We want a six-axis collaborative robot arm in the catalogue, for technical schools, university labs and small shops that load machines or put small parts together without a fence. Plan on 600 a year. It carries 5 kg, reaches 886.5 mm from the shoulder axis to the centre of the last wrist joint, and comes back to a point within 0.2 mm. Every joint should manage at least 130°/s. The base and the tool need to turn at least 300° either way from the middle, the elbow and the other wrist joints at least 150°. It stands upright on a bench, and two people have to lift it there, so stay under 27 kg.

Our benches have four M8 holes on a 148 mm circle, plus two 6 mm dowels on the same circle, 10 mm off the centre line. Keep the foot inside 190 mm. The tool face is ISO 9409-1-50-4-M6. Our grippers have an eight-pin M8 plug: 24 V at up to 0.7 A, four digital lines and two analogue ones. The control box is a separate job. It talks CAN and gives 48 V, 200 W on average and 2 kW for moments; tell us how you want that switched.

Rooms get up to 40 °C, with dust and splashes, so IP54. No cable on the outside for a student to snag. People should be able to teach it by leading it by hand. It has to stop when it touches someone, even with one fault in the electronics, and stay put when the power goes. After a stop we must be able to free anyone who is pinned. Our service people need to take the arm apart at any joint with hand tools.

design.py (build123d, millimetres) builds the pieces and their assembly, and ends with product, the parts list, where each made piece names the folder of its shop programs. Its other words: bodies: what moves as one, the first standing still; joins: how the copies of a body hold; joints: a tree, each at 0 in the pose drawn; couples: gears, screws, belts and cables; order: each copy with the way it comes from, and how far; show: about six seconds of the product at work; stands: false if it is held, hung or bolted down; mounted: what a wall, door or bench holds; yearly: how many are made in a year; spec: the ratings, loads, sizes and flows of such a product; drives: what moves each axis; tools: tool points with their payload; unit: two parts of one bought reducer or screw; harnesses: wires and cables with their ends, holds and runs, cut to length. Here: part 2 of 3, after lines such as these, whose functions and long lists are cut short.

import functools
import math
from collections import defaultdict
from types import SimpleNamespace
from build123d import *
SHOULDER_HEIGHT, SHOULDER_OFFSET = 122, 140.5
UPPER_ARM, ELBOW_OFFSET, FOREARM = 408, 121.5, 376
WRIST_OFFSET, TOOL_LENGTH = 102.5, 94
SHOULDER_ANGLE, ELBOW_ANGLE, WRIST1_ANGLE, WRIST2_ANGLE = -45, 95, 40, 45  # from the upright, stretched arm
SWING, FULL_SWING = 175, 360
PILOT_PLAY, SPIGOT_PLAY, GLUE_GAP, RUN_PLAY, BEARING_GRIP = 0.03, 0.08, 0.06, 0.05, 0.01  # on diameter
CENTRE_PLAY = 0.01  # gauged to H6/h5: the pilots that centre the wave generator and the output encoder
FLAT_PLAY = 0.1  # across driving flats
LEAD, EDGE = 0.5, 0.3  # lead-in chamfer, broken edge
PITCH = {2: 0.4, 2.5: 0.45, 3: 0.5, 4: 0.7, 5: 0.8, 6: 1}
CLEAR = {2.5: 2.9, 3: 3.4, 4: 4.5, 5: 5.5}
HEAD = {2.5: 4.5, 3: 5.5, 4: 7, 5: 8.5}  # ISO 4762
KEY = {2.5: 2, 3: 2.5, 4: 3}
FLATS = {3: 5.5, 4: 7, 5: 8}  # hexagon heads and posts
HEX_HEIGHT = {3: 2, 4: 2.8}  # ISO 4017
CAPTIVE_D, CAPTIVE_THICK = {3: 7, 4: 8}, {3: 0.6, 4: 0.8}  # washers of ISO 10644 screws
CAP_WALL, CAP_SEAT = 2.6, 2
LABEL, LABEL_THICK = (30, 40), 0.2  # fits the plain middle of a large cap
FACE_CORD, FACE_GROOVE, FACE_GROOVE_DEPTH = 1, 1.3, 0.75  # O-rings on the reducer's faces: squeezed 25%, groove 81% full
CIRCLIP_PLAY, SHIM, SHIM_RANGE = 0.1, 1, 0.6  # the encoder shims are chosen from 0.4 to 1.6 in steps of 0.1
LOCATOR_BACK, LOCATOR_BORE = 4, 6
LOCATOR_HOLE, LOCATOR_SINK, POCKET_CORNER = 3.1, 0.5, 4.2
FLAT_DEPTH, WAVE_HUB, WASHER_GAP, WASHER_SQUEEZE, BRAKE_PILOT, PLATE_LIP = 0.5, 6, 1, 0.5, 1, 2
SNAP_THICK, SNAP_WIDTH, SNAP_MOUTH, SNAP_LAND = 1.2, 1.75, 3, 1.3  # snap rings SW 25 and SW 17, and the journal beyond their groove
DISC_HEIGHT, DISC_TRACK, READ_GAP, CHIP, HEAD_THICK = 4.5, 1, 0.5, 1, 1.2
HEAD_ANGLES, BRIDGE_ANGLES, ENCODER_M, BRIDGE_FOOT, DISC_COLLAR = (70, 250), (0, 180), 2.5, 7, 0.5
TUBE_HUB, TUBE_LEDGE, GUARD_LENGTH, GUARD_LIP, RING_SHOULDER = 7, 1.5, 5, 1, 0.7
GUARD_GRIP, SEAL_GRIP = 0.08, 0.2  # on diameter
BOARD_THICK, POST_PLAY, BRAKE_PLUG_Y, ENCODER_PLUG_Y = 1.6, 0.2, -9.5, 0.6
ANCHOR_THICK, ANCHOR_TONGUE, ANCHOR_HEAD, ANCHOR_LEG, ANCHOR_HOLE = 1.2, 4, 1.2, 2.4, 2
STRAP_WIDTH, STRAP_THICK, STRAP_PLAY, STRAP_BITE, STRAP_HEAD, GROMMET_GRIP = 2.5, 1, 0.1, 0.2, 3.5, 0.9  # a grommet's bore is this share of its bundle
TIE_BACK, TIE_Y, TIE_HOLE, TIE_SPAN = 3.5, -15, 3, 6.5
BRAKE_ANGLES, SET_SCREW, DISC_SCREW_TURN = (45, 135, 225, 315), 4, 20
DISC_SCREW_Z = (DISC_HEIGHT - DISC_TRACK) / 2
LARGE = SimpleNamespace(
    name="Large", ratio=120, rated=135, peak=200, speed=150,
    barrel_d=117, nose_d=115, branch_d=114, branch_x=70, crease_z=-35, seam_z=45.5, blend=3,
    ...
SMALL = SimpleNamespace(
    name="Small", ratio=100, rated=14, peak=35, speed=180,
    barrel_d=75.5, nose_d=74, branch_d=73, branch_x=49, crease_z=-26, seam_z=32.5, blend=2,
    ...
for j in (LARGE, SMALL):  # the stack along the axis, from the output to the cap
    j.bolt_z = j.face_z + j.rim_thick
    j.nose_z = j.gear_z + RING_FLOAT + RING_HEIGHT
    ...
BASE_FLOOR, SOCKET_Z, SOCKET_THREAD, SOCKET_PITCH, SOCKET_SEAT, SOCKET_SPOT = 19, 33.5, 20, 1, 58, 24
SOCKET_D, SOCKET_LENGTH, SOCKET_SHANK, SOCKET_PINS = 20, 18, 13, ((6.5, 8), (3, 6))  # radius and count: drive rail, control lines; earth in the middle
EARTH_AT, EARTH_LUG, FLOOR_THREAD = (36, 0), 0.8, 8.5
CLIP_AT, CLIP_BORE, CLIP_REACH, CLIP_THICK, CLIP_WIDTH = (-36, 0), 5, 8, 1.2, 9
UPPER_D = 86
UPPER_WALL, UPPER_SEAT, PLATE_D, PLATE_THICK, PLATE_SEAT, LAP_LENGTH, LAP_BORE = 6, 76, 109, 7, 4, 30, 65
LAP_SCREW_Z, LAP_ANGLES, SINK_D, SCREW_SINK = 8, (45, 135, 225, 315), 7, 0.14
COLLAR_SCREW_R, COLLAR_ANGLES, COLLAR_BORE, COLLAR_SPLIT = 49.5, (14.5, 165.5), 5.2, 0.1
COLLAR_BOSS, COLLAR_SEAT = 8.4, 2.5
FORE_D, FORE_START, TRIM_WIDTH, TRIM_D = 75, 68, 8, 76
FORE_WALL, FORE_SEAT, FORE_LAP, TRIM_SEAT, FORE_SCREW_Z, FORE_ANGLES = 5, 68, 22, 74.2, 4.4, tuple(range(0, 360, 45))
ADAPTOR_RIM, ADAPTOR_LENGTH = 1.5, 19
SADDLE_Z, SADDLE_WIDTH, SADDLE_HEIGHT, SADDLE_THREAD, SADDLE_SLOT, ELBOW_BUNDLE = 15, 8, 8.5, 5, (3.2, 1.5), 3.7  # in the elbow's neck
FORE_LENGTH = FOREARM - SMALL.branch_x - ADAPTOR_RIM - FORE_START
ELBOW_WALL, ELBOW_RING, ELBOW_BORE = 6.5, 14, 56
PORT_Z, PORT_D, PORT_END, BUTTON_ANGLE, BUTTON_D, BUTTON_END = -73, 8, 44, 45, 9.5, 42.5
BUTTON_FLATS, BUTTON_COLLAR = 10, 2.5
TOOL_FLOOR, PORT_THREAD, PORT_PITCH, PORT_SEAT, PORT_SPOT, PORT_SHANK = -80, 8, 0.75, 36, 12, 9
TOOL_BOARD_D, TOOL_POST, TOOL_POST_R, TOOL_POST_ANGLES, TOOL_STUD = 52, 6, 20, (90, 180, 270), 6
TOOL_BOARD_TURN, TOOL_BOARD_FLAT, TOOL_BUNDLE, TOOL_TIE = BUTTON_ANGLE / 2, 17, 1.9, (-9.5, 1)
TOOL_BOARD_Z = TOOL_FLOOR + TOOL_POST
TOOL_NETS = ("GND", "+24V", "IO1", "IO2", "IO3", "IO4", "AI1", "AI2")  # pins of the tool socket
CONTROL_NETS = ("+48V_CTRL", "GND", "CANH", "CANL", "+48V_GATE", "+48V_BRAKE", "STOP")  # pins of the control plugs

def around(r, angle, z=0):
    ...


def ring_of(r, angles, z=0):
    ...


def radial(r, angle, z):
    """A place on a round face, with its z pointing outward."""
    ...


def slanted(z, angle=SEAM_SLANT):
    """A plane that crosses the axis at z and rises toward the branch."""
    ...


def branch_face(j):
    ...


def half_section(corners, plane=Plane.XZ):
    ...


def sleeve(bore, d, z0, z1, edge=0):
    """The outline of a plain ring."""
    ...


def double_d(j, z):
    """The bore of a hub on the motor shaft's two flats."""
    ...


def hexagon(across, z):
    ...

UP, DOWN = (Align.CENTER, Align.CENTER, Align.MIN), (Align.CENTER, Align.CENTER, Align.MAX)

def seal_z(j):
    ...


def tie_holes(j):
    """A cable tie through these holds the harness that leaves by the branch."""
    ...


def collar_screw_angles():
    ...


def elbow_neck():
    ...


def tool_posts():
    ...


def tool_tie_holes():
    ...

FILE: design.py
def make_tool_board():
    with BuildPart() as board:
        with BuildSketch():
            Circle(TOOL_BOARD_D / 2)
            with Locations((TOOL_BOARD_FLAT, 0)):  # room behind the socket and the button
                Rectangle(TOOL_BOARD_D, TOOL_BOARD_D, align=(Align.MIN, Align.CENTER), mode=Mode.SUBTRACT)
            with Locations(ring_of(TOOL_POST_R, TOOL_POST_ANGLES)):
                Circle(1.6, mode=Mode.SUBTRACT)
            with Locations(tool_tie_holes()):
                Circle(TIE_HOLE / 2, mode=Mode.SUBTRACT)
        extrude(amount=BOARD_THICK)
    return board.part


# ======== Bought units, drawn to their catalogue sizes

def make_flexspline(j):
    cup, back, teeth = j.wave_d / 2 + RUN_PLAY, j.gear_z + j.hat_thick, j.spline_z - j.spline_thick
    with BuildPart() as hat:
        revolve(half_section([(cup, back - 0.7), (j.gear_pilot / 2, back - 0.7), (j.gear_pilot / 2, j.gear_z, EDGE), (j.gear_d / 2, j.gear_z, EDGE), (j.gear_d / 2, back),
                              (cup + 0.5, back), (cup + 0.5, teeth), (cup + 0.8, teeth), (cup + 0.8, j.spline_z - 0.5), (cup, j.spline_z - 0.5)]), Axis.Z)
        with Locations(ring_of(j.gear_r, j.gear_angles, back)):
            Hole(CLEAR[j.bolt_m] / 2)
    return hat.part


def roller_track(j, r):
    """The path of the crossed rollers, upward."""
    z = j.gear_z + (j.hat_thick + j.race_length) / 2
    return [(r, z - j.roller), (r + j.roller, z), (r, z + j.roller)]


def make_outer_race(j):
    r, foot, top = j.race_d / 2, j.gear_z + j.hat_thick, j.gear_z + j.race_length
    with BuildPart() as race:
        revolve(half_section([(r, foot), (j.gear_d / 2, foot), (j.gear_d / 2, top, EDGE), (r, top), *roller_track(j, r)[::-1]]), Axis.Z)
        with Locations(ring_of(j.gear_r, j.gear_angles, top)):
            Hole(CLEAR[j.bolt_m] / 2)
    return race.part


def race_thread(j):
    """The top of the inner race, and the depth of its tapped holes."""
    return j.spline_z - j.spline_thick, 3 * j.bolt_m


def make_inner_race(j):
    r, bore, foot, (top, depth) = j.race_d / 2 - RUN_PLAY, j.wave_d / 2 + 1.5, j.gear_z + j.hat_thick + 1, race_thread(j)
    with BuildPart() as race:
        revolve(half_section([(bore, foot), (r, foot), *roller_track(j, r), (r, top), (bore, top)]), Axis.Z)
        with Locations(ring_of(j.spline_r, j.spline_angles, top)):
            Hole(j.bolt_m / 2, depth)
    return race.part


def make_circular_spline(j):
    with BuildPart() as spline:
        revolve(half_section(sleeve(j.wave_d + 1.8, j.spline_d - CENTRE_PLAY, j.spline_z - j.spline_thick, j.spline_z, EDGE)), Axis.Z)
        with Locations(ring_of(j.spline_r, j.spline_angles, j.spline_z)):
            Hole(CLEAR[j.bolt_m] / 2)
    return spline.part


def make_wave_generator(j):
    hub, cam, top, r = j.across_flats / 2 + SET_SCREW, j.wave_z + WAVE_HUB, j.spline_z - 0.5, j.wave_d / 2
    with BuildPart() as wave:
        revolve(half_section([(0, j.wave_z), (hub, j.wave_z, LEAD), (hub, cam), (r, cam, LEAD), (r, top), (r - 1, top), (r - 1, top - 1),
                              (r - 1 - j.roller, top - 1), (r - 1 - j.roller, top), (0, top)]), Axis.Z)
        extrude(double_d(j, j.wave_z), top - j.wave_z, mode=Mode.SUBTRACT)
        with Locations(radial(0, 90, j.wave_z + WAVE_HUB / 2)):
            Hole(1.5)
    return wave.part


def make_circlip(j):
    """DIN 471, as it sits in its groove."""
    r = j.circlip_bore / 2
    with BuildPart() as circlip:
        with BuildSketch():
            with Locations((-j.circlip_back / 4, 0)):
                Circle(r + 0.75 * j.circlip_back)
            with Locations((r, 0)):
                RectangleRounded(2 * j.circlip_lug, 2 * j.circlip_lug + 1, 1.5)
                Rectangle(3 * j.circlip_lug, 1.5, mode=Mode.SUBTRACT)
            Circle(r, mode=Mode.SUBTRACT)
            with Locations([(r + j.circlip_lug / 2, side * (j.circlip_lug / 2 + 0.6)) for side in (1, -1)]):
                Circle(0.85, mode=Mode.SUBTRACT)
        extrude(amount=j.circlip)
    return circlip.part


def make_bearing_circlip(j):
    """A snap ring, as it sits in its groove. It has no lugs, and so turns inside the brake's bore."""
    with BuildPart() as circlip:
        with BuildSketch():
            Circle(j.snap_bore / 2 + SNAP_WIDTH)
            Circle(j.snap_bore / 2, mode=Mode.SUBTRACT)
            Rectangle(j.snap_bore, SNAP_MOUTH, align=(Align.MIN, Align.CENTER), mode=Mode.SUBTRACT)
        extrude(amount=SNAP_THICK)
    return circlip.part


def make_o_ring(bore, cord):
    with BuildPart() as ring:
        Torus((bore + cord) / 2, cord / 2)
    return ring.part


def make_shim(bore, d):
    with BuildPart() as shim:
        revolve(half_section(sleeve(bore + 0.1, d, -SHIM, 0)), Axis.Z)
    return shim.part


def make_stator(j):
    r, bore, foot, top = (j.stator_d - GLUE_GAP) / 2, j.stator_bore / 2, j.stack_z, j.stack_z + j.stack
    with BuildPart() as stator:
        revolve(half_section(sleeve(2 * bore, 2 * r, foot, top, EDGE)), Axis.Z)
        revolve(half_section(sleeve(2 * bore + 2, j.stator_d - 3, foot - j.winding, top + j.winding, 0.8)), Axis.Z)
    return stator.part


def make_rotor(j):
    with BuildPart() as rotor:
        revolve(half_section(sleeve(j.rotor_bore, j.stator_bore - 1, j.stack_z, j.stack_z + j.stack, LEAD)), Axis.Z)
    return rotor.part


def ball_track(bore, d):
    """Radius of the balls' circle, and of one ball."""
    return (bore + d) / 4, (d - bore) / 7


def make_inner_ring(bore, d, width):
    r, ball = ball_track(bore, d)
    with BuildPart() as ring:
        revolve(half_section(sleeve(bore, 2 * r - 1.3 * ball, 0, width, width / 25)), Axis.Z)
        with Locations((0, 0, width / 2)):
            Torus(r, ball + 0.03, mode=Mode.SUBTRACT)
    return ring.part


def make_outer_ring(bore, d, width):
    r, ball = ball_track(bore, d)
    with BuildPart() as ring:
        revolve(half_section(sleeve(2 * r + 1.3 * ball, d, 0, width, width / 25)), Axis.Z)
        with Locations((0, 0, width / 2)):
            Torus(r, ball)
    return ring.part


def make_lip_seal(shaft, d, top):
    """The lip points down, toward the grease."""
    lip, r = (shaft - SEAL_GRIP) / 2, (d + SEAL_GRIP) / 2
    with BuildPart() as seal:
        revolve(half_section([(lip, 0.4), (lip + 0.8, 0.4), (lip + 1.3, top - 1), (r - 1, top - 1), (r - 1, 0), (r, 0, EDGE), (r, top), (lip + 0.6, top), (lip, 1)]), Axis.Z)
    return seal.part


def make_wave_washer(j):
    """Four waves, at their free height."""
    r, rise = j.bearing_d / 2 - 0.3, WASHER_GAP + WASHER_SQUEEZE - j.washer
    wave = [(r * math.cos(k * math.pi / 4), 0 if k % 2 else rise) for k in range(5)]
    with BuildPart() as washer:
        with BuildSketch(Plane.XZ):
            with BuildLine():
                for lift in (0, j.washer):
                    for (x0, z0), (x1, z1) in zip(wave, wave[1:]):
                        Bezier((x0, z0 + lift), ((x0 + x1) / 2, z0 + lift), ((x0 + x1) / 2, z1 + lift), (x1, z1 + lift))
                for x, z in (wave[0], wave[-1]):
                    Line((x, z), (x, z + j.washer))
            make_face()
        extrude(amount=r, both=True)
        revolve(half_section(sleeve(j.seal_d - 1, 2 * r - 0.1, -1, 3)), Axis.Z, mode=Mode.INTERSECT)
    return washer.part


def brake_lining(j):
    """Diameter, underside and top of the friction disc."""
    return 2 * j.brake_r - 7, j.brake_top - 3.5, j.brake_top - 1.7


def make_brake(j):
    d, foot, top = brake_lining(j)
    with BuildPart() as brake:
        revolve(half_section(sleeve(j.end_d + 7, j.brake_d - RUN_PLAY, j.brake_z, j.brake_top, EDGE)), Axis.Z)
        revolve(half_section(sleeve(j.end_d, d + 1, foot - 0.2, top + 0.2)), Axis.Z, mode=Mode.SUBTRACT)
        with Locations(ring_of(j.brake_r, BRAKE_ANGLES, j.brake_top)):
            Hole(CLEAR[j.brake_m] / 2)
    return brake.part


def make_brake_disc(j):
    with BuildPart() as disc:
        revolve(half_section(sleeve(0, j.end_d + 5, j.brake_hub_z, j.disc_z - SHIM)), Axis.Z)
        revolve(half_section(sleeve(0, *brake_lining(j))), Axis.Z)
        extrude(double_d(j, j.brake_z), j.brake_length + 1, mode=Mode.SUBTRACT)
    return disc.part


def make_motor_disc(j):
    hub, top = j.across_flats / 2 + SET_SCREW, j.disc_z + DISC_HEIGHT
    with BuildPart() as disc:
        revolve(half_section([(0, j.disc_z), (hub, j.disc_z), (hub, top - DISC_TRACK), (j.disc_d / 2, top - DISC_TRACK), (j.disc_d / 2, top), (0, top)]), Axis.Z)
        extrude(double_d(j, j.disc_z), DISC_HEIGHT, mode=Mode.SUBTRACT)
        with Locations(radial(0, 90, j.disc_z + DISC_SCREW_Z)):
            Cylinder(1, hub + 1, align=UP, mode=Mode.SUBTRACT)
    return disc.part


def make_output_disc(j):
    bore, hub, foot, top = j.tube_seat / 2, j.output_hub_r, j.output_disc_z, j.output_disc_z + DISC_HEIGHT
    with BuildPart() as disc:
        revolve(half_section([(bore, foot, 0.15), (j.disc_d / 2, foot), (j.disc_d / 2, foot + DISC_TRACK), (hub, foot + DISC_TRACK), (hub, top),
                              (bore + RING_SHOULDER, top), (bore + RING_SHOULDER, j.tube_bearing_z), (bore, j.tube_bearing_z)]), Axis.Z)
        with Locations(radial(0, 180 - DISC_SCREW_TURN, j.output_screw_z)):
            Cylinder(1, hub + 1, align=UP, mode=Mode.SUBTRACT)
    return disc.part


def encoder_lead(j):
    """Radius, angle and height at which the read head's wires leave."""
    return j.brake_d / 2 - 1, 270, j.head_z + HEAD_THICK + 1.5


def make_read_head(j):
    r, angle, z = encoder_lead(j)
    with BuildPart() as head:
        revolve(half_section(sleeve(j.tube_d + 2, j.brake_d - 0.1, j.head_z, j.head_z + HEAD_THICK, EDGE)), Axis.Z)
        Box(j.head_width, j.barrel_d, 2 * j.cap_top, mode=Mode.INTERSECT)
        with Locations(ring_of(j.disc_d / 2 - 3, (90, 270), j.head_z - CHIP)):  # two opposite sensors on each face cancel a disc's run-out
            Box(5, 5, HEAD_THICK + 2 * CHIP, align=UP)
        with Locations(radial(r, angle, z)):
            Box(3, 8.4, 3, align=DOWN)
        with Locations(ring_of(j.brake_r, HEAD_ANGLES, j.head_z)):
            Hole(CLEAR[ENCODER_M] / 2)
    return head.part


def grommet_bore(bundle):
    return round(GROMMET_GRIP * bundle, 1)


def make_grommet(j, bundle):
    """A slit sleeve that is laid round the trunk under the tie."""
    with BuildPart() as grommet:
        revolve(half_section(sleeve(grommet_bore(bundle), j.grommet_d, -j.grommet_length / 2, j.grommet_length / 2, EDGE)), Axis.Z)
    return grommet.part


def make_trunk_tie(j):
    """Drawn tight round grommet and tongue."""
    r, back = j.grommet_d / 2 - STRAP_BITE, j.grommet_d / 2 + ANCHOR_THICK
    turn = math.degrees(math.acos(r / math.hypot(ANCHOR_TONGUE / 2, back)) - math.atan2(back, ANCHOR_TONGUE / 2))
    x, y, _ = around(r, turn)
    with BuildPart() as tie:
        with BuildSketch():
            with BuildLine():
                ThreePointArc((x, y), (0, r), (-x, y))
                Polyline((-x, y), (-ANCHOR_TONGUE / 2, -back), (ANCHOR_TONGUE / 2, -back), (x, y))
            loop = make_face()
            offset(amount=STRAP_THICK)
            with Locations((0, r + STRAP_HEAD / 2 + STRAP_BITE)):
                Rectangle(STRAP_HEAD, STRAP_HEAD)
            add(loop, mode=Mode.SUBTRACT)
        extrude(amount=STRAP_WIDTH / 2, both=True)
    return tie.part


def post_depth(m, length):
    return min(length - 2, m + 5)


def make_post(m, length, stud):
    with BuildPart() as post:
        extrude(hexagon(FLATS[m], 0), length)
        Cylinder(m / 2, stud, align=DOWN)
        with Locations((0, 0, length)):
            Cylinder(m / 2, post_depth(m, length), align=DOWN, mode=Mode.SUBTRACT)
    return post.part


def make_cap_screw(m, length):
    """ISO 4762."""
    with BuildPart() as screw:
        revolve(half_section([(0, -length), (m / 2, -length, 0.12 * m), (m / 2, 0), (HEAD[m] / 2, 0), (HEAD[m] / 2, m, 0.1 * m), (0, m)]), Axis.Z)
        extrude(hexagon(KEY[m], m), -0.55 * m, mode=Mode.SUBTRACT)
    return screw.part


def make_coupling_screw(j):
    """ISO 10644: a hexagon screw with a captive washer."""
    m = j.bolt_m
    with BuildPart() as screw:
        extrude(hexagon(FLATS[m], 0), HEX_HEIGHT[m])
        Cylinder(CAPTIVE_D[m] / 2, CAPTIVE_THICK[m], align=DOWN)
        Cylinder(m / 2, j.bolt_length, align=DOWN)
    return screw.part


def make_button_screw(m, length):
    """ISO 7380."""
    with BuildPart() as screw:
        with BuildSketch(Plane.XZ):
            with BuildLine():
                Polyline((0.4 * m, 0.55 * m), (0, 0.55 * m), (0, -length), (m / 2, -length), (m / 2, 0), (0.95 * m, 0), (0.95 * m, 0.08 * m))
                RadiusArc((0.4 * m, 0.55 * m), (0.95 * m, 0.08 * m), m)
            make_face()
        revolve(axis=Axis.Z)
        extrude(hexagon((m + 1) / 2, 0.55 * m), -0.35 * m, mode=Mode.SUBTRACT)
    return screw.part


def make_sunk_screw(m, length):
    """ISO 10642."""
    with BuildPart() as screw:
        revolve(half_section([(0, -length), (m / 2, -length, EDGE), (m / 2, -0.62 * m), (1.12 * m, 0), (0, 0)]), Axis.Z)
        extrude(hexagon(2, 0), -1.3, mode=Mode.SUBTRACT)
    return screw.part


def make_set_screw(m, length):
    """ISO 4026."""
    with BuildPart() as screw:
        revolve(half_section([(0, -length), (m / 2, -length, 0.12 * m), (m / 2, 0), (0, 0)]), Axis.Z)
        extrude(hexagon(m / 2, 0), -1.5, mode=Mode.SUBTRACT)
    return screw.part


def make_screw(size):
    standard, thread_size = size.split(" M")
    shape = {"ISO4762": make_cap_screw, "ISO7380": make_button_screw, "ISO10642": make_sunk_screw, "ISO4026": make_set_screw}[standard]
    return shape(*map(float, thread_size.split("x")))


def pin_spots(rings, z):
    return [spot for r, count in rings for spot in ring_of(r, [360 * k / count for k in range(count)], z)] + [(0, 0, z)]


def make_socket(d, length, thread, shank, pins):
    """A round panel socket, its shoulder on z = 0."""
    with BuildPart() as socket:
        revolve(half_section([(0, -shank), (thread / 2, -shank, LEAD), (thread / 2, 0), (d / 2 + 1.5, 0), (d / 2 + 1.5, d / 8), (d / 2, d / 8),
                              (d / 2, length, LEAD), (d / 2 - 1.2, length), (d / 2 - 1.2, length / 2), (0, length / 2)]), Axis.Z)
        with Locations(pin_spots(pins, length / 2)):
            Cylinder(d / 26, length / 3, align=UP)
    return socket.part


def make_button():
    r, top = BUTTON_D / 2, BUTTON_END - PORT_SEAT
    with BuildPart() as button:
        revolve(half_section([(0, -PORT_SHANK), (PORT_THREAD / 2, -PORT_SHANK, LEAD), (PORT_THREAD / 2, 0), (r, 0), (r, top - 2.5, LEAD), (r - 1.5, top - 2.5), (r - 1.5, top, LEAD), (0, top)]), Axis.Z)
        extrude(hexagon(BUTTON_FLATS, 0), BUTTON_COLLAR)
    return button.part


def make_cable_clip():
    r = CLIP_BORE / 2
    with BuildPart() as clip:
        with BuildSketch(Plane.XZ):
            with Locations((-CLIP_WIDTH / 2, 0)):
                Rectangle(CLIP_REACH + CLIP_WIDTH / 2, CLIP_THICK, align=Align.MIN)
            with Locations((CLIP_REACH, r + CLIP_THICK)):
                Circle(r + CLIP_THICK)
                Circle(r, mode=Mode.SUBTRACT)
        extrude(amount=CLIP_WIDTH / 2, both=True)
        Hole(CLEAR[4] / 2)
    return clip.part


def make_release_label():
    with BuildPart() as label:
        with BuildSketch():
            RectangleRounded(*LABEL, 2)
        extrude(amount=LABEL_THICK)
    return label.part


def make_forearm_clip():
    """An open saddle for a cable tie. Its foot, at z = 0, follows the bore of the elbow's neck."""
    with BuildPart() as clip:
        Box(SADDLE_WIDTH, SADDLE_WIDTH, SADDLE_HEIGHT, align=DOWN)
        with Locations((0, 0, -ELBOW_BORE / 2)):
            Cylinder(ELBOW_BORE / 2, SADDLE_WIDTH, rotation=(0, 90, 0), mode=Mode.INTERSECT)
        with Locations((0, 0, CLIP_THICK - SADDLE_HEIGHT)):
            Box(SADDLE_SLOT[0], SADDLE_WIDTH, SADDLE_SLOT[1], align=UP, mode=Mode.SUBTRACT)
        Cylinder(1.5, 2 * SADDLE_THREAD, mode=Mode.SUBTRACT)
    return clip.part


# ======== Where everything stands, and the order of assembly

def frame(origin, z, x):
    return Location(Plane(origin, x_dir=x, z_dir=z))


def upright(angle):
    """A direction in the arm's plane, turned from straight up toward -x."""
    return Vector(0, 0, 1).rotate(Axis.Y, -angle)


def point(at, *local):
    return [round(v, 3) for v in (at * Pos(*local)).position]


def way(at, x=0, y=0, z=0):
    return [round(v, 6) for v in (at * Pos(x, y, z)).position - at.position]


FRONT = Vector(0, -1, 0)
UPPER_WAY, FORE_WAY = upright(SHOULDER_ANGLE), upright(SHOULDER_ANGLE + ELBOW_ANGLE)
WRIST_WAY = upright(SHOULDER_ANGLE + ELBOW_ANGLE + WRIST1_ANGLE)
TOOL_WAY = FRONT.rotate(Axis((0, 0, 0), -WRIST_WAY), WRIST2_ANGLE)

J1 = frame((0, 0, SHOULDER_HEIGHT), (0, 0, 1), FRONT)
J2 = frame(J1.position + FRONT * SHOULDER_OFFSET, FRONT, UPPER_WAY)
J3 = frame(J2.position + UPPER_WAY * UPPER_ARM, FRONT, -UPPER_WAY)
ELBOW = frame(J3.position - FRONT * ELBOW_OFFSET, FRONT, FORE_WAY)
J4 = frame(ELBOW.position + FORE_WAY * FOREARM, -FRONT, -FORE_WAY)
J5 = frame(J4.position + FRONT * WRIST_OFFSET, -WRIST_WAY, -FRONT)
J6 = frame(J5.position + WRIST_WAY * WRIST_OFFSET, -TOOL_WAY, -WRIST_WAY)
TOOL = J6 * Rot(0, 0, 180)
UPPER_ENDS = [at * branch_face(LARGE).location for at in (J2, J3)]
FORE_FOOT, FORE_HEAD = ELBOW * elbow_neck().location, J4 * branch_face(SMALL).location
SOCKET, PORT, BUTTON = radial(SOCKET_SEAT, 90, SOCKET_Z), TOOL * radial(PORT_SEAT, 0, PORT_Z), TOOL * radial(PORT_SEAT, BUTTON_ANGLE, PORT_Z)


def on_branch(at, j):
    """The output side of the module that is coupled to this branch."""
    return at * branch_face(j).location * Pos(0, 0, -j.face_z)


def module(name, j, at, out, body, out_body, angle, swing):
    return SimpleNamespace(name=name, j=j, at=at, out=out, body=body, out_body=out_body, rotor=name + " rotor", angle=angle, swing=swing, copy={})


LINKS = ["base", "shoulder", "upper arm", "forearm", "wrist 1", "wrist 2", "tool end"]
MODULES = [module("J1", LARGE, J1, J1 * Rot(0, 0, 180), "shoulder", "base", 0, FULL_SWING),
           module("J2", LARGE, J2, on_branch(J1, LARGE), "upper arm", "shoulder", SHOULDER_ANGLE, SWING),
           module("J3", LARGE, J3, ELBOW * Pos(0, 0, ELBOW_OFFSET) * Rot(0, 0, 180), "upper arm", "forearm", ELBOW_ANGLE, SWING),
           module("J4", SMALL, J4, on_branch(J5, SMALL), "forearm", "wrist 1", -WRIST1_ANGLE, SWING),
           module("J5", SMALL, J5, on_branch(J6, SMALL), "wrist 1", "wrist 2", WRIST2_ANGLE, SWING),
           module("J6", SMALL, J6, TOOL, "wrist 2", "tool end", 0, FULL_SWING)]
M1, M2, M3, M4, M5, M6 = MODULES

PLACES, BODIES, JOINS = defaultdict(list), {name: [] for name in LINKS + [m.rotor for m in MODULES]}, []


def place(piece, body, *places):
    """Notes copies of a piece, and gives their names."""
    names = [f"{piece}-{len(PLACES[piece]) + k + 1}" for k in range(len(places))]
    PLACES[piece] += places
    BODIES[body] += names
    return names


def put(names, side, travel):
    return {"put": names, "from": side, "travel": travel}


def one_by_one(piece, body, places, travel=25):
    """Screws or fittings that each come in along their own axis."""
    return [put(place(piece, body, at), way(at, z=1), travel) for at in places]


def group(name, steps):
    return {"group": name, "steps": steps}


def part(m, piece, body, spots=((0, 0, 0),), at=None):
    """Copies of one of a module's pieces."""
    at = at or (m.out if body == m.out_body else m.at)
    names = place(f"{m.j.name} {piece}", body, *[at * Pos(*spot) for spot in spots])
    m.copy[piece] = names[0]
    return names


def join(m, first, second, how):
    JOINS.append([m.copy[first], m.copy[second], how])


def seat_screws(m, piece, angles, grip):
    return put(place(piece, m.body, *[m.at * Pos(p) for p in ring_of(m.j.brake_r, angles, m.j.head_z + grip)]), way(m.at, z=1), 30)


def cartridge_steps(m):
    """Motor, shaft, bearings, brake and motor encoder, built and tried on the bench."""
    j, rear, front, on_flat = m.j, way(m.at, z=1), way(m.at, z=-1), (m.j.across_flats - FLAT_PLAY) / 2 + SET_SCREW
    carrier, plate, shaft = part(m, "motor carrier", m.body), part(m, "bearing plate", m.body), part(m, "motor shaft", m.rotor)

    def bearing(z, side):
        step = put(part(m, "bearing inner ring", m.rotor, [(0, 0, z)]) + part(m, "bearing outer ring", m.body, [(0, 0, z)]), side, 60)
        join(m, "bearing inner ring", "motor shaft", "press")
        return step

    spindle = [{"put": shaft}, put(part(m, "rotor", m.rotor), rear, 70), bearing(j.front_bearing_z, front)]
    steps = [
        {"put": carrier}, put(part(m, "shaft seal", m.body, [(0, 0, seal_z(j))]), rear, 60), put(part(m, "stator", m.body), rear, 50),
        put(part(m, "wave washer", m.body, [(0, 0, j.washer_z)]), rear, 60), put([f"@{m.name} spindle"], rear, 80), put(plate, rear, 50),
        put(part(m, "board post", m.body, ring_of(j.post_r, j.post_angles, j.plate_top)), rear, 50), bearing(j.rear_bearing_z, rear),
        put(part(m, "bearing circlip", m.rotor, [(0, 0, j.brake_z)]), rear, 50),
        put(part(m, "brake", m.body) + part(m, "brake disc", m.rotor), rear, 50),
        put(part(m, "motor disc shim", m.rotor, [(0, 0, j.disc_z)]), rear, 40), put(part(m, "motor encoder disc", m.rotor), rear, 40),
        *one_by_one("Encoder set screw", m.rotor, [m.at * radial(on_flat, 90, j.disc_z + DISC_SCREW_Z)], 60),
        put(part(m, "encoder seat", m.body), rear, 40), put(part(m, "brake screw", m.body, ring_of(j.brake_r, BRAKE_ANGLES, j.head_z - j.brake_sink)), rear, 50),
        put(part(m, "encoder read head", m.body), rear, 40), seat_screws(m, "Read head screw", HEAD_ANGLES, HEAD_THICK),
        put(part(m, "carrier O-ring", m.body, [(0, 0, j.pilot_ring_z)]), front, 40),
        put(part(m, "wave generator", m.rotor), front, 40), put(part(m, "circlip", m.rotor, [(0, 0, j.wave_z - j.circlip)]), front, 40),
        *one_by_one("Wave generator set screw", m.rotor, [m.at * radial(on_flat, a, j.wave_z + WAVE_HUB / 2) for a in (90, 270)], 60)]
    join(m, "rotor", "motor shaft", "glue")
    join(m, "circlip", "motor shaft", "snap")
    join(m, "bearing circlip", "motor shaft", "snap")
    join(m, "stator", "motor carrier", "glue")
    join(m, "shaft seal", "motor carrier", "press")
    return [group(f"{m.name} spindle", spindle), group(f"{m.name} cartridge", steps)]


def flange_group(m):
    """Cable tube and seal go into the output flange under a press."""
    j, rear = m.j, way(m.at, z=1)
    steps = [{"put": part(m, "output flange", m.out_body)}, put(part(m, "cable tube", m.out_body), rear, 30),
             put(part(m, "tip seal", m.out_body, at=m.out * Pos(0, 0, j.tip_seal_z + j.tip_seal[2]) * Rot(180, 0, 0)), rear, 140)]
    join(m, "cable tube", "output flange", "press")
    join(m, "tip seal", "output flange", "press")
    return group(f"{m.name} flange", steps)


def bench_groups(m):
    """Grease keeps the O-ring in the housing's groove; the anchor is soldered in with the board's headers."""
    j, rear, front = m.j, way(m.at, z=1), way(m.at, z=-1)
    upright_anchor = m.at * Pos(0, -j.grommet_d / 2, j.board_z + BOARD_THICK) * Rot(90, 0, 0)
    housing = [{"put": part(m, "housing", m.body)}, put(part(m, "spline O-ring", m.body, [(0, 0, j.spline_z + FACE_GROOVE_DEPTH / 2)]), front, 50)]
    board = [{"put": part(m, "drive board", m.body, [(0, 0, j.board_z)])}, put(part(m, "trunk anchor", m.body, at=upright_anchor), rear, 20)]
    join(m, "trunk anchor", "drive board", "solder")
    return [group(f"{m.name} housing", housing), group(f"{m.name} board", board)]


def locator_steps(j, face, body, headed=False):
    """The screw that clocks a coupling; face is that of the piece that takes the spigot."""
    piece, sink = ("Branch locating screw", 3) if headed else (f"{j.name} locating screw", LOCATOR_SINK)
    return one_by_one(piece, body, [face * radial(j.branch_d / 2 - sink, 0, -LOCATOR_BACK)], 40)


def module_steps(m, grommet):
    """A module is stacked on the piece that its output flange is bolted to, so a straight driver reaches every screw.
    The trunk lies in that piece already: its free end, with bare contacts, is fed through the cable tube as the flange comes down."""
    j, rear = m.j, way(m.at, z=1)
    bolts, bearing = ring_of(j.bolt_r, j.bolt_angles, j.bolt_z), [(0, 0, j.tube_bearing_z)]
    m.copy["grommet"], = place(grommet, m.body, m.at * Pos(0, 0, j.strap_z))
    steps = [
        put([f"@{m.name} flange"], rear, 30), *locator_steps(j, m.out * Pos(0, 0, j.face_z), m.out_body, m is M2),
        put(part(m, "coupling screw", m.out_body, bolts), rear, 30),
        put(part(m, "seam band", m.out_body), rear, 140), put(part(m, "sliding ring", m.out_body), rear, 140),
        put(part(m, "hat O-ring", m.out_body, [(0, 0, j.gear_z - FACE_GROOVE_DEPTH / 2)]), rear, 140),
        put(part(m, "flexspline", m.out_body) + part(m, "cross roller outer race", m.out_body) + part(m, "cross roller inner race", m.body) + part(m, "circular spline", m.body), rear, 140),
        put(part(m, "flexspline screw", m.out_body, ring_of(j.gear_r, j.gear_angles, j.gear_z + j.race_length)), rear, 60),
        put([f"@{m.name} housing"], rear, 140),
        put(part(m, "circular spline screw", m.body, ring_of(j.spline_r, j.spline_angles, j.sunk_z)), rear, 120),
        put([f"@{m.name} cartridge"], rear, 130),
        put(part(m, "carrier screw", m.body, ring_of(j.stay_r, j.stay_angles, j.plate_top)), rear, 100),
        put(part(m, "output disc shim", m.out_body, [(0, 0, j.output_disc_z)]), rear, 30), put(part(m, "output encoder disc", m.out_body, at=m.at), rear, 30),
        *one_by_one("Encoder set screw", m.out_body, [m.at * radial(j.output_hub_r, 180 - DISC_SCREW_TURN, j.output_screw_z)], 60),
        put(part(m, "tube bearing inner ring", m.out_body, bearing) + part(m, "tube bearing outer ring", m.body, bearing), rear, 30),
        put(part(m, "bearing bridge", m.body), rear, 30), seat_screws(m, "Bridge screw", BRIDGE_ANGLES, BRIDGE_FOOT),
        put(part(m, "guard sleeve", m.out_body), rear, 30),
        put([f"@{m.name} board"], rear, 30),
        put([m.copy["grommet"]], rear, 30), {"put": part(m, "trunk tie", m.body, [(0, 0, j.strap_z)]), "in_place": "tied"},
        put(part(m, "cap post", m.body, ring_of(j.post_r, j.post_angles, j.board_z + BOARD_THICK)), rear, 30)]
    join(m, "seam band", "output flange", "press")
    join(m, "guard sleeve", "cable tube", "press")
    join(m, "trunk tie", "trunk anchor", "tie")
    join(m, "trunk tie", "grommet", "tie")
    return steps

def cap_steps(m):
    """The gasket is self-adhesive, and stays on the cap's ledge. So is the label on the shoulder's and the elbow's cap."""
    j, rear = m.j, way(m.at, z=1)
    lined = [{"put": part(m, "cap", m.body)}, put(part(m, "cap gasket", m.body, at=m.at * slanted(j.rim_z).location), way(m.at, z=-1), 60)]
    join(m, "cap gasket", "cap", "glue")
    if m.name in ("J2", "J3"):  # the arm sinks when these brakes open
        m.copy["release label"], = place("Release label", m.body, m.at * Pos(0, 0, j.cap_top))
        lined.append(put([m.copy["release label"]], rear, 30))
        join(m, "release label", "cap", "glue")
    return [group(f"{m.name} cap", lined), put([f"@{m.name} cap"], rear, 60), put(part(m, "cap screw", m.body, ring_of(j.post_r, j.post_angles, j.seat_z + CAP_SEAT)), rear, 25)]


def tube_flange_steps(end):
    """Each flange is screwed to its housing before the tube is bonded on, while a straight driver has room."""
    flange = place("Tube flange", "upper arm", end)
    JOINS.append([flange[0], "Upper arm tube-1", "glue"])
    screws = place("Tube flange screw", "upper arm", *[end * Pos(p) for p in ring_of(LARGE.bolt_r, LARGE.bolt_angles, PLATE_SEAT)])
    return [put(flange, way(end, z=1), 30), *locator_steps(LARGE, end, "upper arm", True), put(screws, way(end, z=1), 50)]


def collar_steps(end):
    """The screws that clock the tube on a flange while the glue sets, and the collar over them."""
    steps = one_by_one("Tube screw", "upper arm", [end * radial(UPPER_D / 2 - SCREW_SINK, a, PLATE_THICK + LAP_SCREW_Z) for a in LAP_ANGLES])
    for half in (end, end * Rot(0, 0, 180)):
        steps.append({"put": place("Collar half", "upper arm", half), "path": [way(half, z=15), way(half, y=70)]})
    screws = [end * Pos(p) for p in ring_of(COLLAR_SCREW_R, collar_screw_angles(), PLATE_THICK + COLLAR_SEAT)]
    return steps + [put(place("Collar screw", "upper arm", *screws), way(end, z=1), 40)]


def forearm_end_steps(end):
    return one_by_one("Forearm screw", "forearm", [end * radial(TRIM_SEAT / 2 - SCREW_SINK, a, FORE_SCREW_Z) for a in FORE_ANGLES])


def trim_band_step(end):
    band = place("Trim band", "forearm", end)
    JOINS.append([band[0], "Forearm tube-1", "press"])
    return put(band, way(end, z=1), 30)


FORE_ENDS = [FORE_FOOT, FORE_HEAD * Pos(0, 0, ADAPTOR_RIM)]
TOOL_POSTS = [TOOL * Pos(p) for p in tool_posts()]
TOOL_BOARD = TOOL * Rot(0, 0, TOOL_BOARD_TURN) * Pos(0, 0, TOOL_BOARD_Z)
BASE_CLIP, FORE_CLIP = Pos(*CLIP_AT, BASE_FLOOR), FORE_FOOT * radial(ELBOW_BORE / 2, 180, SADDLE_Z)
JOINS.append(["Forearm tube-1", "Elbow-1", "glue"])  # the wrist end is only screwed, so that J4 can be changed

ORDER = [
    *[step for m in MODULES for step in cartridge_steps(m)], *[flange_group(m) for m in MODULES], *[step for m in MODULES for step in bench_groups(m)],
    {"put": place("Base", "base", Location())},
    *one_by_one("Base socket", "base", [SOCKET], 50),
    *one_by_one("Cable clip", "base", [BASE_CLIP], 50),
    *one_by_one("Clip screw", "base", [BASE_CLIP * Pos(0, 0, CLIP_THICK)], 50),
    *one_by_one("Earth screw", "base", [Pos(*EARTH_AT, BASE_FLOOR + EARTH_LUG)], 50),
    *module_steps(M1, "Arm grommet"), *module_steps(M2, "Arm grommet"),
    *tube_flange_steps(UPPER_ENDS[0]), *one_by_one("Upper arm tube", "upper arm", [UPPER_ENDS[0] * Pos(0, 0, PLATE_THICK)], 40), *collar_steps(UPPER_ENDS[0]),
    group("elbow", [
        {"put": place("Elbow", "forearm", ELBOW)}, {"put": place("Forearm clip", "forearm", FORE_CLIP), "path": [way(FORE_CLIP, z=-5), way(FORE_FOOT, z=25)]},
        *one_by_one("Saddle screw", "forearm", [FORE_FOOT * radial(FORE_SEAT / 2 - SCREW_SINK, 180, SADDLE_Z)]),
        *module_steps(M3, "Elbow grommet"), *tube_flange_steps(UPPER_ENDS[1])]),
    put(["@elbow"], way(UPPER_ENDS[1], z=-1), 40), *collar_steps(UPPER_ENDS[1]),
    *one_by_one("Forearm tube", "forearm", [FORE_FOOT], 40), *forearm_end_steps(FORE_ENDS[0]),
    group("wrist", [
        {"put": place("Tool flange", "tool end", TOOL)},
        put(place("Tool board post", "tool end", *TOOL_POSTS), way(TOOL, z=1), 40),
        put(place("Tool board", "tool end", TOOL_BOARD), way(TOOL, z=1), 40),
        put(place("Tool board screw", "tool end", *[at * Pos(0, 0, TOOL_POST + BOARD_THICK) for at in TOOL_POSTS]), way(TOOL, z=1), 40),
        *one_by_one("Tool socket", "tool end", [PORT]), *one_by_one("Guiding button", "tool end", [BUTTON]),
        *module_steps(M6, "Tool grommet"), *module_steps(M5, "Wrist grommet"), *module_steps(M4, "Wrist grommet"),
        *one_by_one("Wrist adaptor", "forearm", [FORE_HEAD]), *locator_steps(SMALL, FORE_HEAD, "forearm"),
        put(place("Adaptor screw", "forearm", *[FORE_HEAD * Pos(p) for p in ring_of(SMALL.bolt_r, SMALL.bolt_angles, ADAPTOR_LENGTH)]), way(FORE_HEAD, z=1), 40)]),
    put(["@wrist"], way(FORE_FOOT, z=1), 40), *forearm_end_steps(FORE_ENDS[1]), *[trim_band_step(end) for end in FORE_ENDS],
    *[step for m in MODULES for step in cap_steps(m)]]


# ======== Wiring
# Rails: four lines of 48 V come from the control cabinet through the base socket, and go from drive board to drive board.
#   +48V, the drive rail, 18 A lasting, 42 A peak, on a 20 A breaker: the bridges only. Four AWG20 a pole up to J3, whose slow 5 A fuse guards the wrist's single pair.
#     The cabinet's resistor, on the arm's side of the contactor, takes the braking energy.
#   +48V_GATE, 0.1 A, on a 1 A fuse: the only source of each board's 12 V for the gate drivers. Without it no bridge can switch.
#   +48V_BRAKE, 0.75 A, on a 1 A fuse: the only source of the brake coils.
#   +48V_CTRL, 0.6 A, on a 1 A fuse: 3.3 V for controllers, bus and encoders on each board, and the tool's 24 V, 0.8 A. It stays on in a stop.
#   CAN is a twisted pair as far as J6, and ends in 120 ohms on the tool board. Earth goes from the socket to a screw in the base.
#   STOP, 24 V at 10 mA from the cabinet's safety relay: any joint's monitor pulls it low. Each pulses it in turn at start-up, which proves the wire.
# Stop: the drives ramp down; after 0.5 s at most the cabinet's two-channel relay opens drive rail, gate line and brake line, whatever the boards do.
# Freeing a person: the cabinet's hold-to-run release closes the brake line alone, in short pulses for J2 and J3, and the chosen joint is moved by hand with its bridge dead.
# Each joint's own drive board
#   motor, 11 A large and 2.8 A small, limited to 16 A and 4.1 A by the reducer's peak torque: three-phase bridge, plug J5, "motor leads"
#   brake: two low-side switches in series, one for each channel, with diode and clamp, plug J6, "brake leads"
#   first channel: the controller, with the motor encoder and three current amplifiers; it stops by the bridge, its brake switch and CAN
#   second channel: the monitor, with its own 3.3 V, the output encoder and two amplifiers of its own; it stops by the gate supply, its brake switch and STOP.
#     Each checks position, speed and torque against the limits and against the other's readings.
#   motor encoder and output encoder: a supply and an SPI each, plug J7, "encoder leads"
#   thermistor in the winding: plug J8, "thermistor leads"; a second lies beside the bridge. The current falls from 90 C and 80 C, and the joint stops at 100 C and 90 C.
# Tool board: four digital lines and two analogue inputs on plug J2, "Tool socket leads"; the guiding button on plug J3, "Button leads".
# The trunk has no cover in the cable tubes, and is tied on both sides of each joint. Twist in degrees a metre, counting only the stretch on the axis:
#   J1 2200, J2 1300, J4 and J5 1700, of which AWG20 bears 2550 and the AWG30 pair 2450; J3 1300, of which the AWG26 pair bears 1980. The loop in the base eases J1 further.
#   J6 3300, too much for a pair: its four wires are single AWG28, which bear 4400. No drive wire runs beside them, and the cable tube screens them.

POWER_WIRE, CONTROL_WIRE, TOOL_WIRE, FINE_WIRE = "AWG20 {} flex PTFE", "AWG26 {} flex PTFE", "AWG28 {} flex PTFE", "AWG28 {} PTFE"
FINE_PAIR, LINK_PAIR = ("2xAWG30 PTFE torsion twisted pair", 1.4), ("2xAWG26 PTFE torsion twisted pair", 1.74)  # no jacket; the plug pairs in the links take nothing finer
CONTROL_LINES = {"+48V_CTRL": ("orange", 0.6), "GND": ("black", 0.5), "CANH": ("yellow", 0.05), "CANL": ("blue", 0.05),
                 "+48V_GATE": ("violet", 0.1), "+48V_BRAKE": ("brown", 0.75), "STOP": ("white", 0.01)}  # colour, amps
JOINT_LINES, TOOL_LINES, BUS_LINES = [net for net in CONTROL_NETS if net != "GND"], CONTROL_NETS[:4], CONTROL_NETS[2:4]
ENCODER_NETS = ("+3V3", "SCK", "MISO", "CS_MOTOR", "GND", "GND", "CS_OUTPUT", "MISO_B", "SCK_B", "+3V3_B")
CORE_COLOURS = ("white", "brown", "green", "yellow", "grey", "pink", "blue", "red", "black", "violet")  # DIN 47100
ALIKE = "by length; both sockets carry the same lines"


def led(at, *points):
    return [point(at, *p) for p in points]


def on_board(board, ref, **more):
    return {"board": board, "ref": ref, **more}


def lead(on, at, spot, angle, pitch):
    """Where a unit's own wires leave it."""
    return {"on": on, "by": "lead", "at": point(at, *spot), "out": way(at, *around(1, angle)), "row": way(at, *around(1, angle + 90)), "pitch": pitch}


def board_side(m, tag, power_ref, control_ref, hold, tails, points, sweep=(), **more):
    """One end of a trunk: the hold on a drive board, and a tail from there to each plug."""
    plugs = {f"{tag}_{plug}": (ref, tail) for plug, ref, tail in zip(("power", "control"), (power_ref, control_ref), tails) if ref}
    return SimpleNamespace(
        ends={end: on_board(m.copy["drive board"], ref, keyed=ALIKE, **more) for end, (ref, _) in plugs.items()}, holds={tag: hold},
        runs=[[tag, tail, *led(m.at, *sweep * (ref == control_ref)), end] for end, (ref, tail) in plugs.items()], way=led(m.at, *points), wires=[],
        pins=lambda pairs, lines: [f"{tag}_power.{k + 1}" for k in range(2 * pairs)] + [f"{tag}_control.{CONTROL_NETS.index(net) + 1}" for net in lines])


def tube_side(m, tag, power_ref="J1", tails="tube"):
    """The trunk comes up the cable tube and through the board, where a tie squeezes it in its grommet against the anchor.
    Only the crimped contacts pass; then they click into their housings."""
    j, tied = m.j, m.copy["trunk tie"]
    hold = {"by": m.copy["grommet"], "at": point(m.at, 0, 0, j.strap_z), "along": way(m.at, z=1), "after": tied}
    return board_side(m, tag, power_ref, "J3", hold, TAILS[j.name][tails], [(0, 0, j.tube_top - GUARD_LENGTH), (0, 0, 0), (0, 0, j.face_z)], CONTROL_SWEEPS[j.name],
                      fitted_in_place=True, after=tied)


def branch_side(m, tag):
    """The trunk is tied to the board, and goes down past the motor carrier's flat into the branch."""
    j, top = m.j, m.j.board_z + BOARD_THICK
    hold = {"tie": m.copy["drive board"], "at": point(m.at, tie_holes(j)[0][0], TIE_Y, top + j.bundle / 2 + 0.1), "along": way(m.at, x=1)}
    return board_side(m, tag, "J2", "J4", hold, TAILS[j.name]["branch"], [(j.carrier_flat + 1.5, TIE_Y + 5, top - 9), (j.carrier_flat + 4, -6, j.plate_top + 2), (j.branch_x - 6, -1, 1)])


def in_turn(end):
    return lambda pairs, lines: [f"{end}.{k + 1}" for k in range(2 * pairs + len(lines))]


def in_link(link, x, turn, r):
    """A place on the wall inside a link's tube."""
    return link * Rot(turn, 0, 0) * Pos(x, 0, -r)


def inline_side(tag, plug, tube, link, x, r, out, other):
    """One half of a plug pair where two groups of the arm part. It is mated in front of the open tube, and folded back into it."""
    at = in_link(link, x, FOLD_TURN, r)
    end = {"on": tube, "by": plug, "at": point(at, 0, 0, 0), "out": way(at, x=out), "row": way(at, y=1), "mates": other}
    fold = [(x + FOLD, FOLD_TURN, r), (x + FOLD + 12, FOLD_TURN / 2, r)] if out > 0 else [(x - 24, 1.5 * FOLD_TURN, r), (x, 2 * FOLD_TURN, r), (x + 50, 2 * FOLD_TURN, r / 2)]
    return SimpleNamespace(ends={tag: end}, holds={}, runs=[], way=[point(in_link(link, *spot), 0, 0, 0) for spot in fold], wires=[], pins=in_turn(tag))


def taped(tube, link, x, r):
    return {"by": "tape", "on": tube, "at": point(link, x, 0, -r), "along": way(link, x=1), "after": tube}


def trunk(name, after, first, second, length, pairs, amps, bus=None, through=(), holds=None, plus="+48V", **cover):
    """The drive rail, shared among pairs of wires, the control lines and the bus from one board to the next."""
    lines, size = (JOINT_LINES, CONTROL_WIRE) if pairs else (TOOL_LINES, TOOL_WIRE)
    kinds = [(net, POWER_WIRE.format(colour), amps / pairs) for net, colour in ((plus, "red"), ("GND", "black")) for _ in range(pairs)]
    kinds += [(net, size.format(CONTROL_LINES[net][0]), CONTROL_LINES[net][1]) for net in lines]
    wires = [[net, a, b, kind, load] for (net, kind, load), a, b in zip(kinds, first.pins(pairs, lines), second.pins(pairs, lines))]
    twisted = [wire for wire in wires if bus and wire[0] in BUS_LINES]
    cores = [[net, a.split(".")[1], b.split(".")[1], *CONTROL_LINES[net]] for net, a, b, *_ in twisted]
    return {"name": name, "after": after, "ends": first.ends | second.ends, "holds": first.holds | second.holds | (holds or {}),
            "runs": [*first.runs, {"via": ["a", length, *first.way, *through, *second.way[::-1], "b"], **cover}, *second.runs],
            "wires": [wire for wire in wires if wire not in twisted] + first.wires,
            "cables": [{"kind": bus[0], "d": bus[1], "from": a.split(".")[0], "to": b.split(".")[0], "cores": cores} for _, a, b, *_ in twisted[:1]]}


def leads(name, after, unit, plug, length, points, wires):
    """The wires that a bought unit comes with, pin for pin to their board."""
    return {"name": name, "after": after, "ends": {"unit": unit, "board": plug}, "runs": [["unit", length, *points, "board"]],
            "wires": [[net, f"unit.{k}", f"board.{k}", size, amps] for k, (net, size, amps) in enumerate(wires, 1)]}


def module_leads(m):
    j, board, after, (angle, edge), cut = m.j, m.copy["drive board"], m.copy["cap post"], m.j.board_flats[1], TAILS[m.j.name]
    side, r, turn, z = m.at * Rot(0, 0, angle), *encoder_lead(j)
    sensor_turn, *sensor_way = THERMISTOR_WAYS[j.name]
    return [
        leads(f"{m.name} motor leads", m.copy["stator"], lead(m.copy["stator"], m.at, (j.stator_d / 2 - 1.5, 0, j.lead_z), 0, j.lead_notch / 6), on_board(board, "J5", after=after), cut["motor"],
              led(m.at, (j.carrier_flat + 3, 3, j.plate_top), (j.carrier_flat + 2, 9, j.board_z - 6)),
              [(net, f"AWG{j.lead_gauge} {colour} PTFE", j.amps) for net, colour in zip(j.phases, ("brown", "black", "grey"))]),
        leads(f"{m.name} thermistor leads", m.copy["stator"], lead(m.copy["stator"], m.at, around(j.stator_d / 2 - 1.5, sensor_turn, j.lead_z), 0, 0.8),
              on_board(board, "J8", after=after, keyed="by length"), cut["thermistor"], led(m.at, *sensor_way), [(net, FINE_WIRE.format("white"), 0.001) for net in ("WINDING", "GND")]),
        leads(f"{m.name} brake leads", after, lead(m.copy["brake"], side, around(j.brake_d / 2, -12, j.brake_z + 6), -12, 1), on_board(board, "J6"), cut["brake"],
              led(side, (edge + 5, BRAKE_PLUG_Y + 1.5, j.head_z)), [(net, FINE_WIRE.format(colour), j.brake_amps) for net, colour in (("+48V_BRAKE", "red"), ("BRAKE", "blue"))]),
        leads(f"{m.name} encoder leads", after, lead(m.copy["encoder read head"], m.at, around(r, turn, z), turn, 0.8), on_board(board, "J7"), cut["encoder"],
              [], [(net, FINE_WIRE.format(colour), 0.1) for net, colour in zip(ENCODER_NETS, CORE_COLOURS)])]


TAILS = {"Large": {"tube": (29, 27), "wrist": (30, 27), "branch": (19, 26), "motor": 65, "brake": 45, "encoder": 25, "thermistor": 63},  # free lengths
         "Small": {"tube": (17, 29), "branch": (9.5, 14.5), "motor": 55, "brake": 38, "encoder": 32, "thermistor": 62}}
THERMISTOR_WAYS = {"Large": (-7, (49, -2, 29), (47, 2, 55)), "Small": (9, (29.5, 9, 14), (23, 19, 38), (21, 20.5, 49))}  # angle on the stator, and points
CONTROL_SWEEPS = {"Large": (), "Small": ((1, -3, 56.5), (6, -7.5, 55), (11, -6, 51))}  # of the tail from the anchor to plug J3
FOLD, FOLD_TURN = 35, 55
SOCKET_LEADS = pin_spots(SOCKET_PINS, -SOCKET_SHANK)
BASE_SIDE = SimpleNamespace(
    ends={"socket": {"on": "Base socket-1", "by": "lead", "at": point(SOCKET, 0, 0, -SOCKET_SHANK), "out": way(SOCKET, z=-1), "row": [1, 0, 0], "after": "Base socket-1",
                     "pins": {str(k): point(SOCKET, *spot) for k, spot in enumerate(SOCKET_LEADS, 1)}},
          "earth": {"on": "Earth screw-1", "by": "ring M4", "at": [*EARTH_AT, BASE_FLOOR], "out": [0, 1, 0], "row": [0, 0, 1], "after": "Earth screw-1"}},
    holds={"a": {"by": "Cable clip-1", "at": point(BASE_CLIP, CLIP_REACH, 0, CLIP_BORE / 2 + CLIP_THICK), "along": [0, 1, 0], "after": "Clip screw-1"}},
    runs=[["socket", 60, [-16, 24, 29], "a"], ["socket", 56, [8, 29, 31], [27, 24, 24], "earth"]],
    pins=in_turn("socket"), wires=[["PE", f"socket.{len(SOCKET_LEADS)}", "earth.1", "AWG18 green-yellow silicone"]],
    way=[[-19, -17, 19], [-2, -21, 14], [13, -14, 11], [13, -2, 11], [4, 1, 15], [0, 0, 26]])
TOOL_SIDE = SimpleNamespace(
    ends={"plug": on_board("Tool board-1", "J1", after="Tool board screw-1")},
    holds={"b": {"tie": "Tool board-1", "at": point(TOOL_BOARD, *TOOL_TIE, BOARD_THICK + TOOL_BUNDLE / 2 + 0.1), "along": way(TOOL_BOARD, y=1), "after": "Tool board-1"}},
    runs=[["b", 8.5, "plug"]], pins=in_turn("plug"), way=led(TOOL_BOARD, (-9, -9, 7), (-2, -13, 9), (1, -6, 9.5), (0, 0, 14)))
UPPER_TAPE, FORE_TAPE = UPPER_ARM - LARGE.branch_x - PLATE_THICK - 55, FORE_START + FORE_LENGTH - 45  # a finger's reach from the open end
UPPER_BORE_R, FORE_BORE_R = UPPER_D / 2 - UPPER_WALL, FORE_D / 2 - FORE_WALL
UPPER_PAIR = ("Nano-Fit 2x7", "Upper arm tube-1", J2, UPPER_TAPE - 30, UPPER_BORE_R - 5)
FORE_PAIR = ("Nano-Fit 2x4", "Forearm tube-1", ELBOW, FORE_TAPE - 30, FORE_BORE_R - 4)
FLANGE_TAPE = LARGE.branch_x + LAP_LENGTH, (LAP_BORE - LARGE.bundle) / 2 - 0.2
ADAPTOR_TAPE = SMALL.branch_x + ADAPTOR_LENGTH - 6, (SMALL.spigot_bore - ELBOW_BUNDLE) / 2 - 0.1
UPPER_HOLDS = {"near": taped("Tube flange-1", J2, *FLANGE_TAPE),
               "far": taped("Upper arm tube-1", J2, UPPER_TAPE, UPPER_BORE_R - LARGE.bundle / 2 - 0.2)}
FORE_HOLDS = {"near": {"tie": "Forearm clip-1", "at": point(FORE_CLIP, 0, 0, -SADDLE_HEIGHT - ELBOW_BUNDLE / 2 - 0.1), "along": way(FORE_FOOT, z=1)},
              "far": taped("Forearm tube-1", ELBOW, FORE_TAPE, FORE_BORE_R - ELBOW_BUNDLE / 2 - 0.1)}

HARNESSES = [  # each trunk is laid and tied while its room is still open, before the next flange or tube goes over it
    trunk("Base to J1", "Earth screw-1", BASE_SIDE, tube_side(M1, "b"), 260, 4, 18, FINE_PAIR),
    trunk("J1 to J2", M1.copy["cap post"], branch_side(M1, "a"), tube_side(M2, "b"), 229, 4, 18, FINE_PAIR),
    trunk("J2 to upper arm", "Tube flange-1", branch_side(M2, "a"), inline_side("b", *UPPER_PAIR, 1, "Upper arm to J3.a"), 132, 4, 14, LINK_PAIR, ("near", 179, "far", 75), UPPER_HOLDS),
    trunk("Upper arm to J3", "Tube flange-2", inline_side("a", *UPPER_PAIR, -1, "J2 to upper arm.b"), branch_side(M3, "b"), 148, 4, 14, LINK_PAIR, ("near", 132),
          {"near": taped("Tube flange-2", J3, *FLANGE_TAPE)}, cover="ties"),
    trunk("J3 to forearm", "Saddle screw-1", tube_side(M3, "a", "J9", "wrist"), inline_side("b", *FORE_PAIR, 1, "Forearm to J4.a"), 260, 1, 4, LINK_PAIR,
          (*led(ELBOW, (10, 0, 15), (45, 0, -13)), "near", 200, "far", 70), FORE_HOLDS, "+48V_WRIST>+48V"),
    trunk("Forearm to J4", M4.copy["cap post"], inline_side("a", *FORE_PAIR, -1, "J3 to forearm.b"), branch_side(M4, "b"), 135, 1, 4, LINK_PAIR, ("near", 95),
          {"near": taped("Wrist adaptor-1", J4, *ADAPTOR_TAPE)}, cover="ties"),
    trunk("J4 to J5", M5.copy["cap post"], tube_side(M4, "a"), branch_side(M5, "b"), 177, 1, 3, FINE_PAIR),
    trunk("J5 to J6", M6.copy["cap post"], tube_side(M5, "a"), branch_side(M6, "b"), 177, 1, 2, FINE_PAIR),
    trunk("J6 to tool", "Guiding button-1", tube_side(M6, "a", None), TOOL_SIDE, 153, 0, 0),
    *[harness for m in MODULES for harness in module_leads(m)],
    leads("Tool socket leads", "Guiding button-1", lead("Tool socket-1", TOOL, (PORT_SEAT - PORT_SHANK, 0, PORT_Z), 180, 0.85), on_board("Tool board-1", "J2", fitted_in_place=True), 20, [],
          [(net, FINE_WIRE.format(colour), 0.8 if net in TOOL_NETS[:2] else 0.2) for net, colour in zip(TOOL_NETS, CORE_COLOURS)]),
    leads("Button leads", "Guiding button-1", lead("Guiding button-1", TOOL, around(PORT_SEAT - PORT_SHANK, BUTTON_ANGLE, PORT_Z), BUTTON_ANGLE + 180, 2), on_board("Tool board-1", "J3"), 19, [],
          [(net, FINE_WIRE.format(colour), 0.01) for net, colour in zip(("BUTTON", "GND"), CORE_COLOURS)])]

# ======== List of pieces

GREY = "#8d9099"
PAINT, PLASTIC, WROUGHT, CAST = GREY + " paint", GREY + " plastic", "aluminium 6061-T6", "aluminium A356"

# Headed screws are of class 10.9, those of the reducers 12.9.
SCREWS = {
    "Large flexspline screw": "ISO4762 M4x35", "Large circular spline screw": "ISO4762 M4x25",
    "Large carrier screw": "ISO4762 M4x50", "Large brake screw": "ISO4762 M3x22", "Large cap screw": "ISO7380 M5x10", "Large locating screw": "ISO4026 M3x16",
    "Small locating screw": "ISO4026 M3x12", "Small flexspline screw": "ISO4762 M3x25",
    "Small circular spline screw": "ISO4762 M3x16", "Small carrier screw": "ISO4762 M3x30", "Small brake screw": "ISO4762 M2.5x20", "Small cap screw": "ISO7380 M3x8",
    "Wave generator set screw": "ISO4026 M3x4", "Encoder set screw": "ISO4026 M2x4", "Branch locating screw": "ISO4762 M3x16",
    "Read head screw": "ISO4762 M2.5x6", "Bridge screw": "ISO4762 M2.5x12",
    "Tube flange screw": "ISO4762 M4x12", "Tube screw": "ISO10642 M3x10", "Collar screw": "ISO4762 M2.5x8", "Adaptor screw": "ISO4762 M3x25",
    "Forearm screw": "ISO10642 M3x8", "Saddle screw": "ISO10642 M3x10", "Tool board screw": "ISO7380 M3x5", "Clip screw": "ISO7380 M4x8", "Earth screw": "ISO7380 M4x8"}

GROMMETS = {"Arm grommet": (LARGE, LARGE.bundle), "Elbow grommet": (LARGE, ELBOW_BUNDLE), "Wrist grommet": (SMALL, SMALL.bundle), "Tool grommet": (SMALL, TOOL_BUNDLE)}


def made(name, material, finish, **more):
    return {name: {"folder": name.lower().replace(" ", "_"), "material": material, "finish": finish, **more}}


def bought(name, sold_as, finish, grams, **more):
    return {name: {"bought": sold_as, "finish": finish, "grams": grams, **more}}


def thread(d, start, end, male=False, pitch=None):
    return {"male": male, "d": d, "pitch": pitch or PITCH[d], "from": start, "to": end}


def post(name, m, length, stud, material="steel", finish="zinc steel"):
    threads = [thread(m, (0, 0, 0), (0, 0, -stud), True), thread(m, (0, 0, length), (0, 0, length - post_depth(m, length)))]
    return bought(name, f"hexagon standoff M{m} x {length}, male-female", finish, round(0.007 * FLATS[m] ** 2 * length), material=material, threads=threads)


def grommet(name):
    j, bundle = GROMMETS[name]
    return bought(name, f"slit sleeve grommet {grommet_bore(bundle)} x {j.grommet_d}", "black rubber", round(j.grommet_d / 40, 1), material="rubber NBR")


def o_ring(name, bore, cord):
    return {name: {"bought": f"ORING {bore}x{cord}", "finish": "black rubber", "material": "rubber NBR"}}


def shim(name, size):
    return bought(name, "shim ring {} x {}, thickness chosen at assembly".format(*size), "steel", round(0.006 * SHIM * (size[1] ** 2 - size[0] ** 2), 1), material="stainless steel 304")


def lip_seal(name, size):
    return bought(name, "lip seal {} x {} x {} NBR".format(*size), "black rubber", 3, material="rubber NBR")
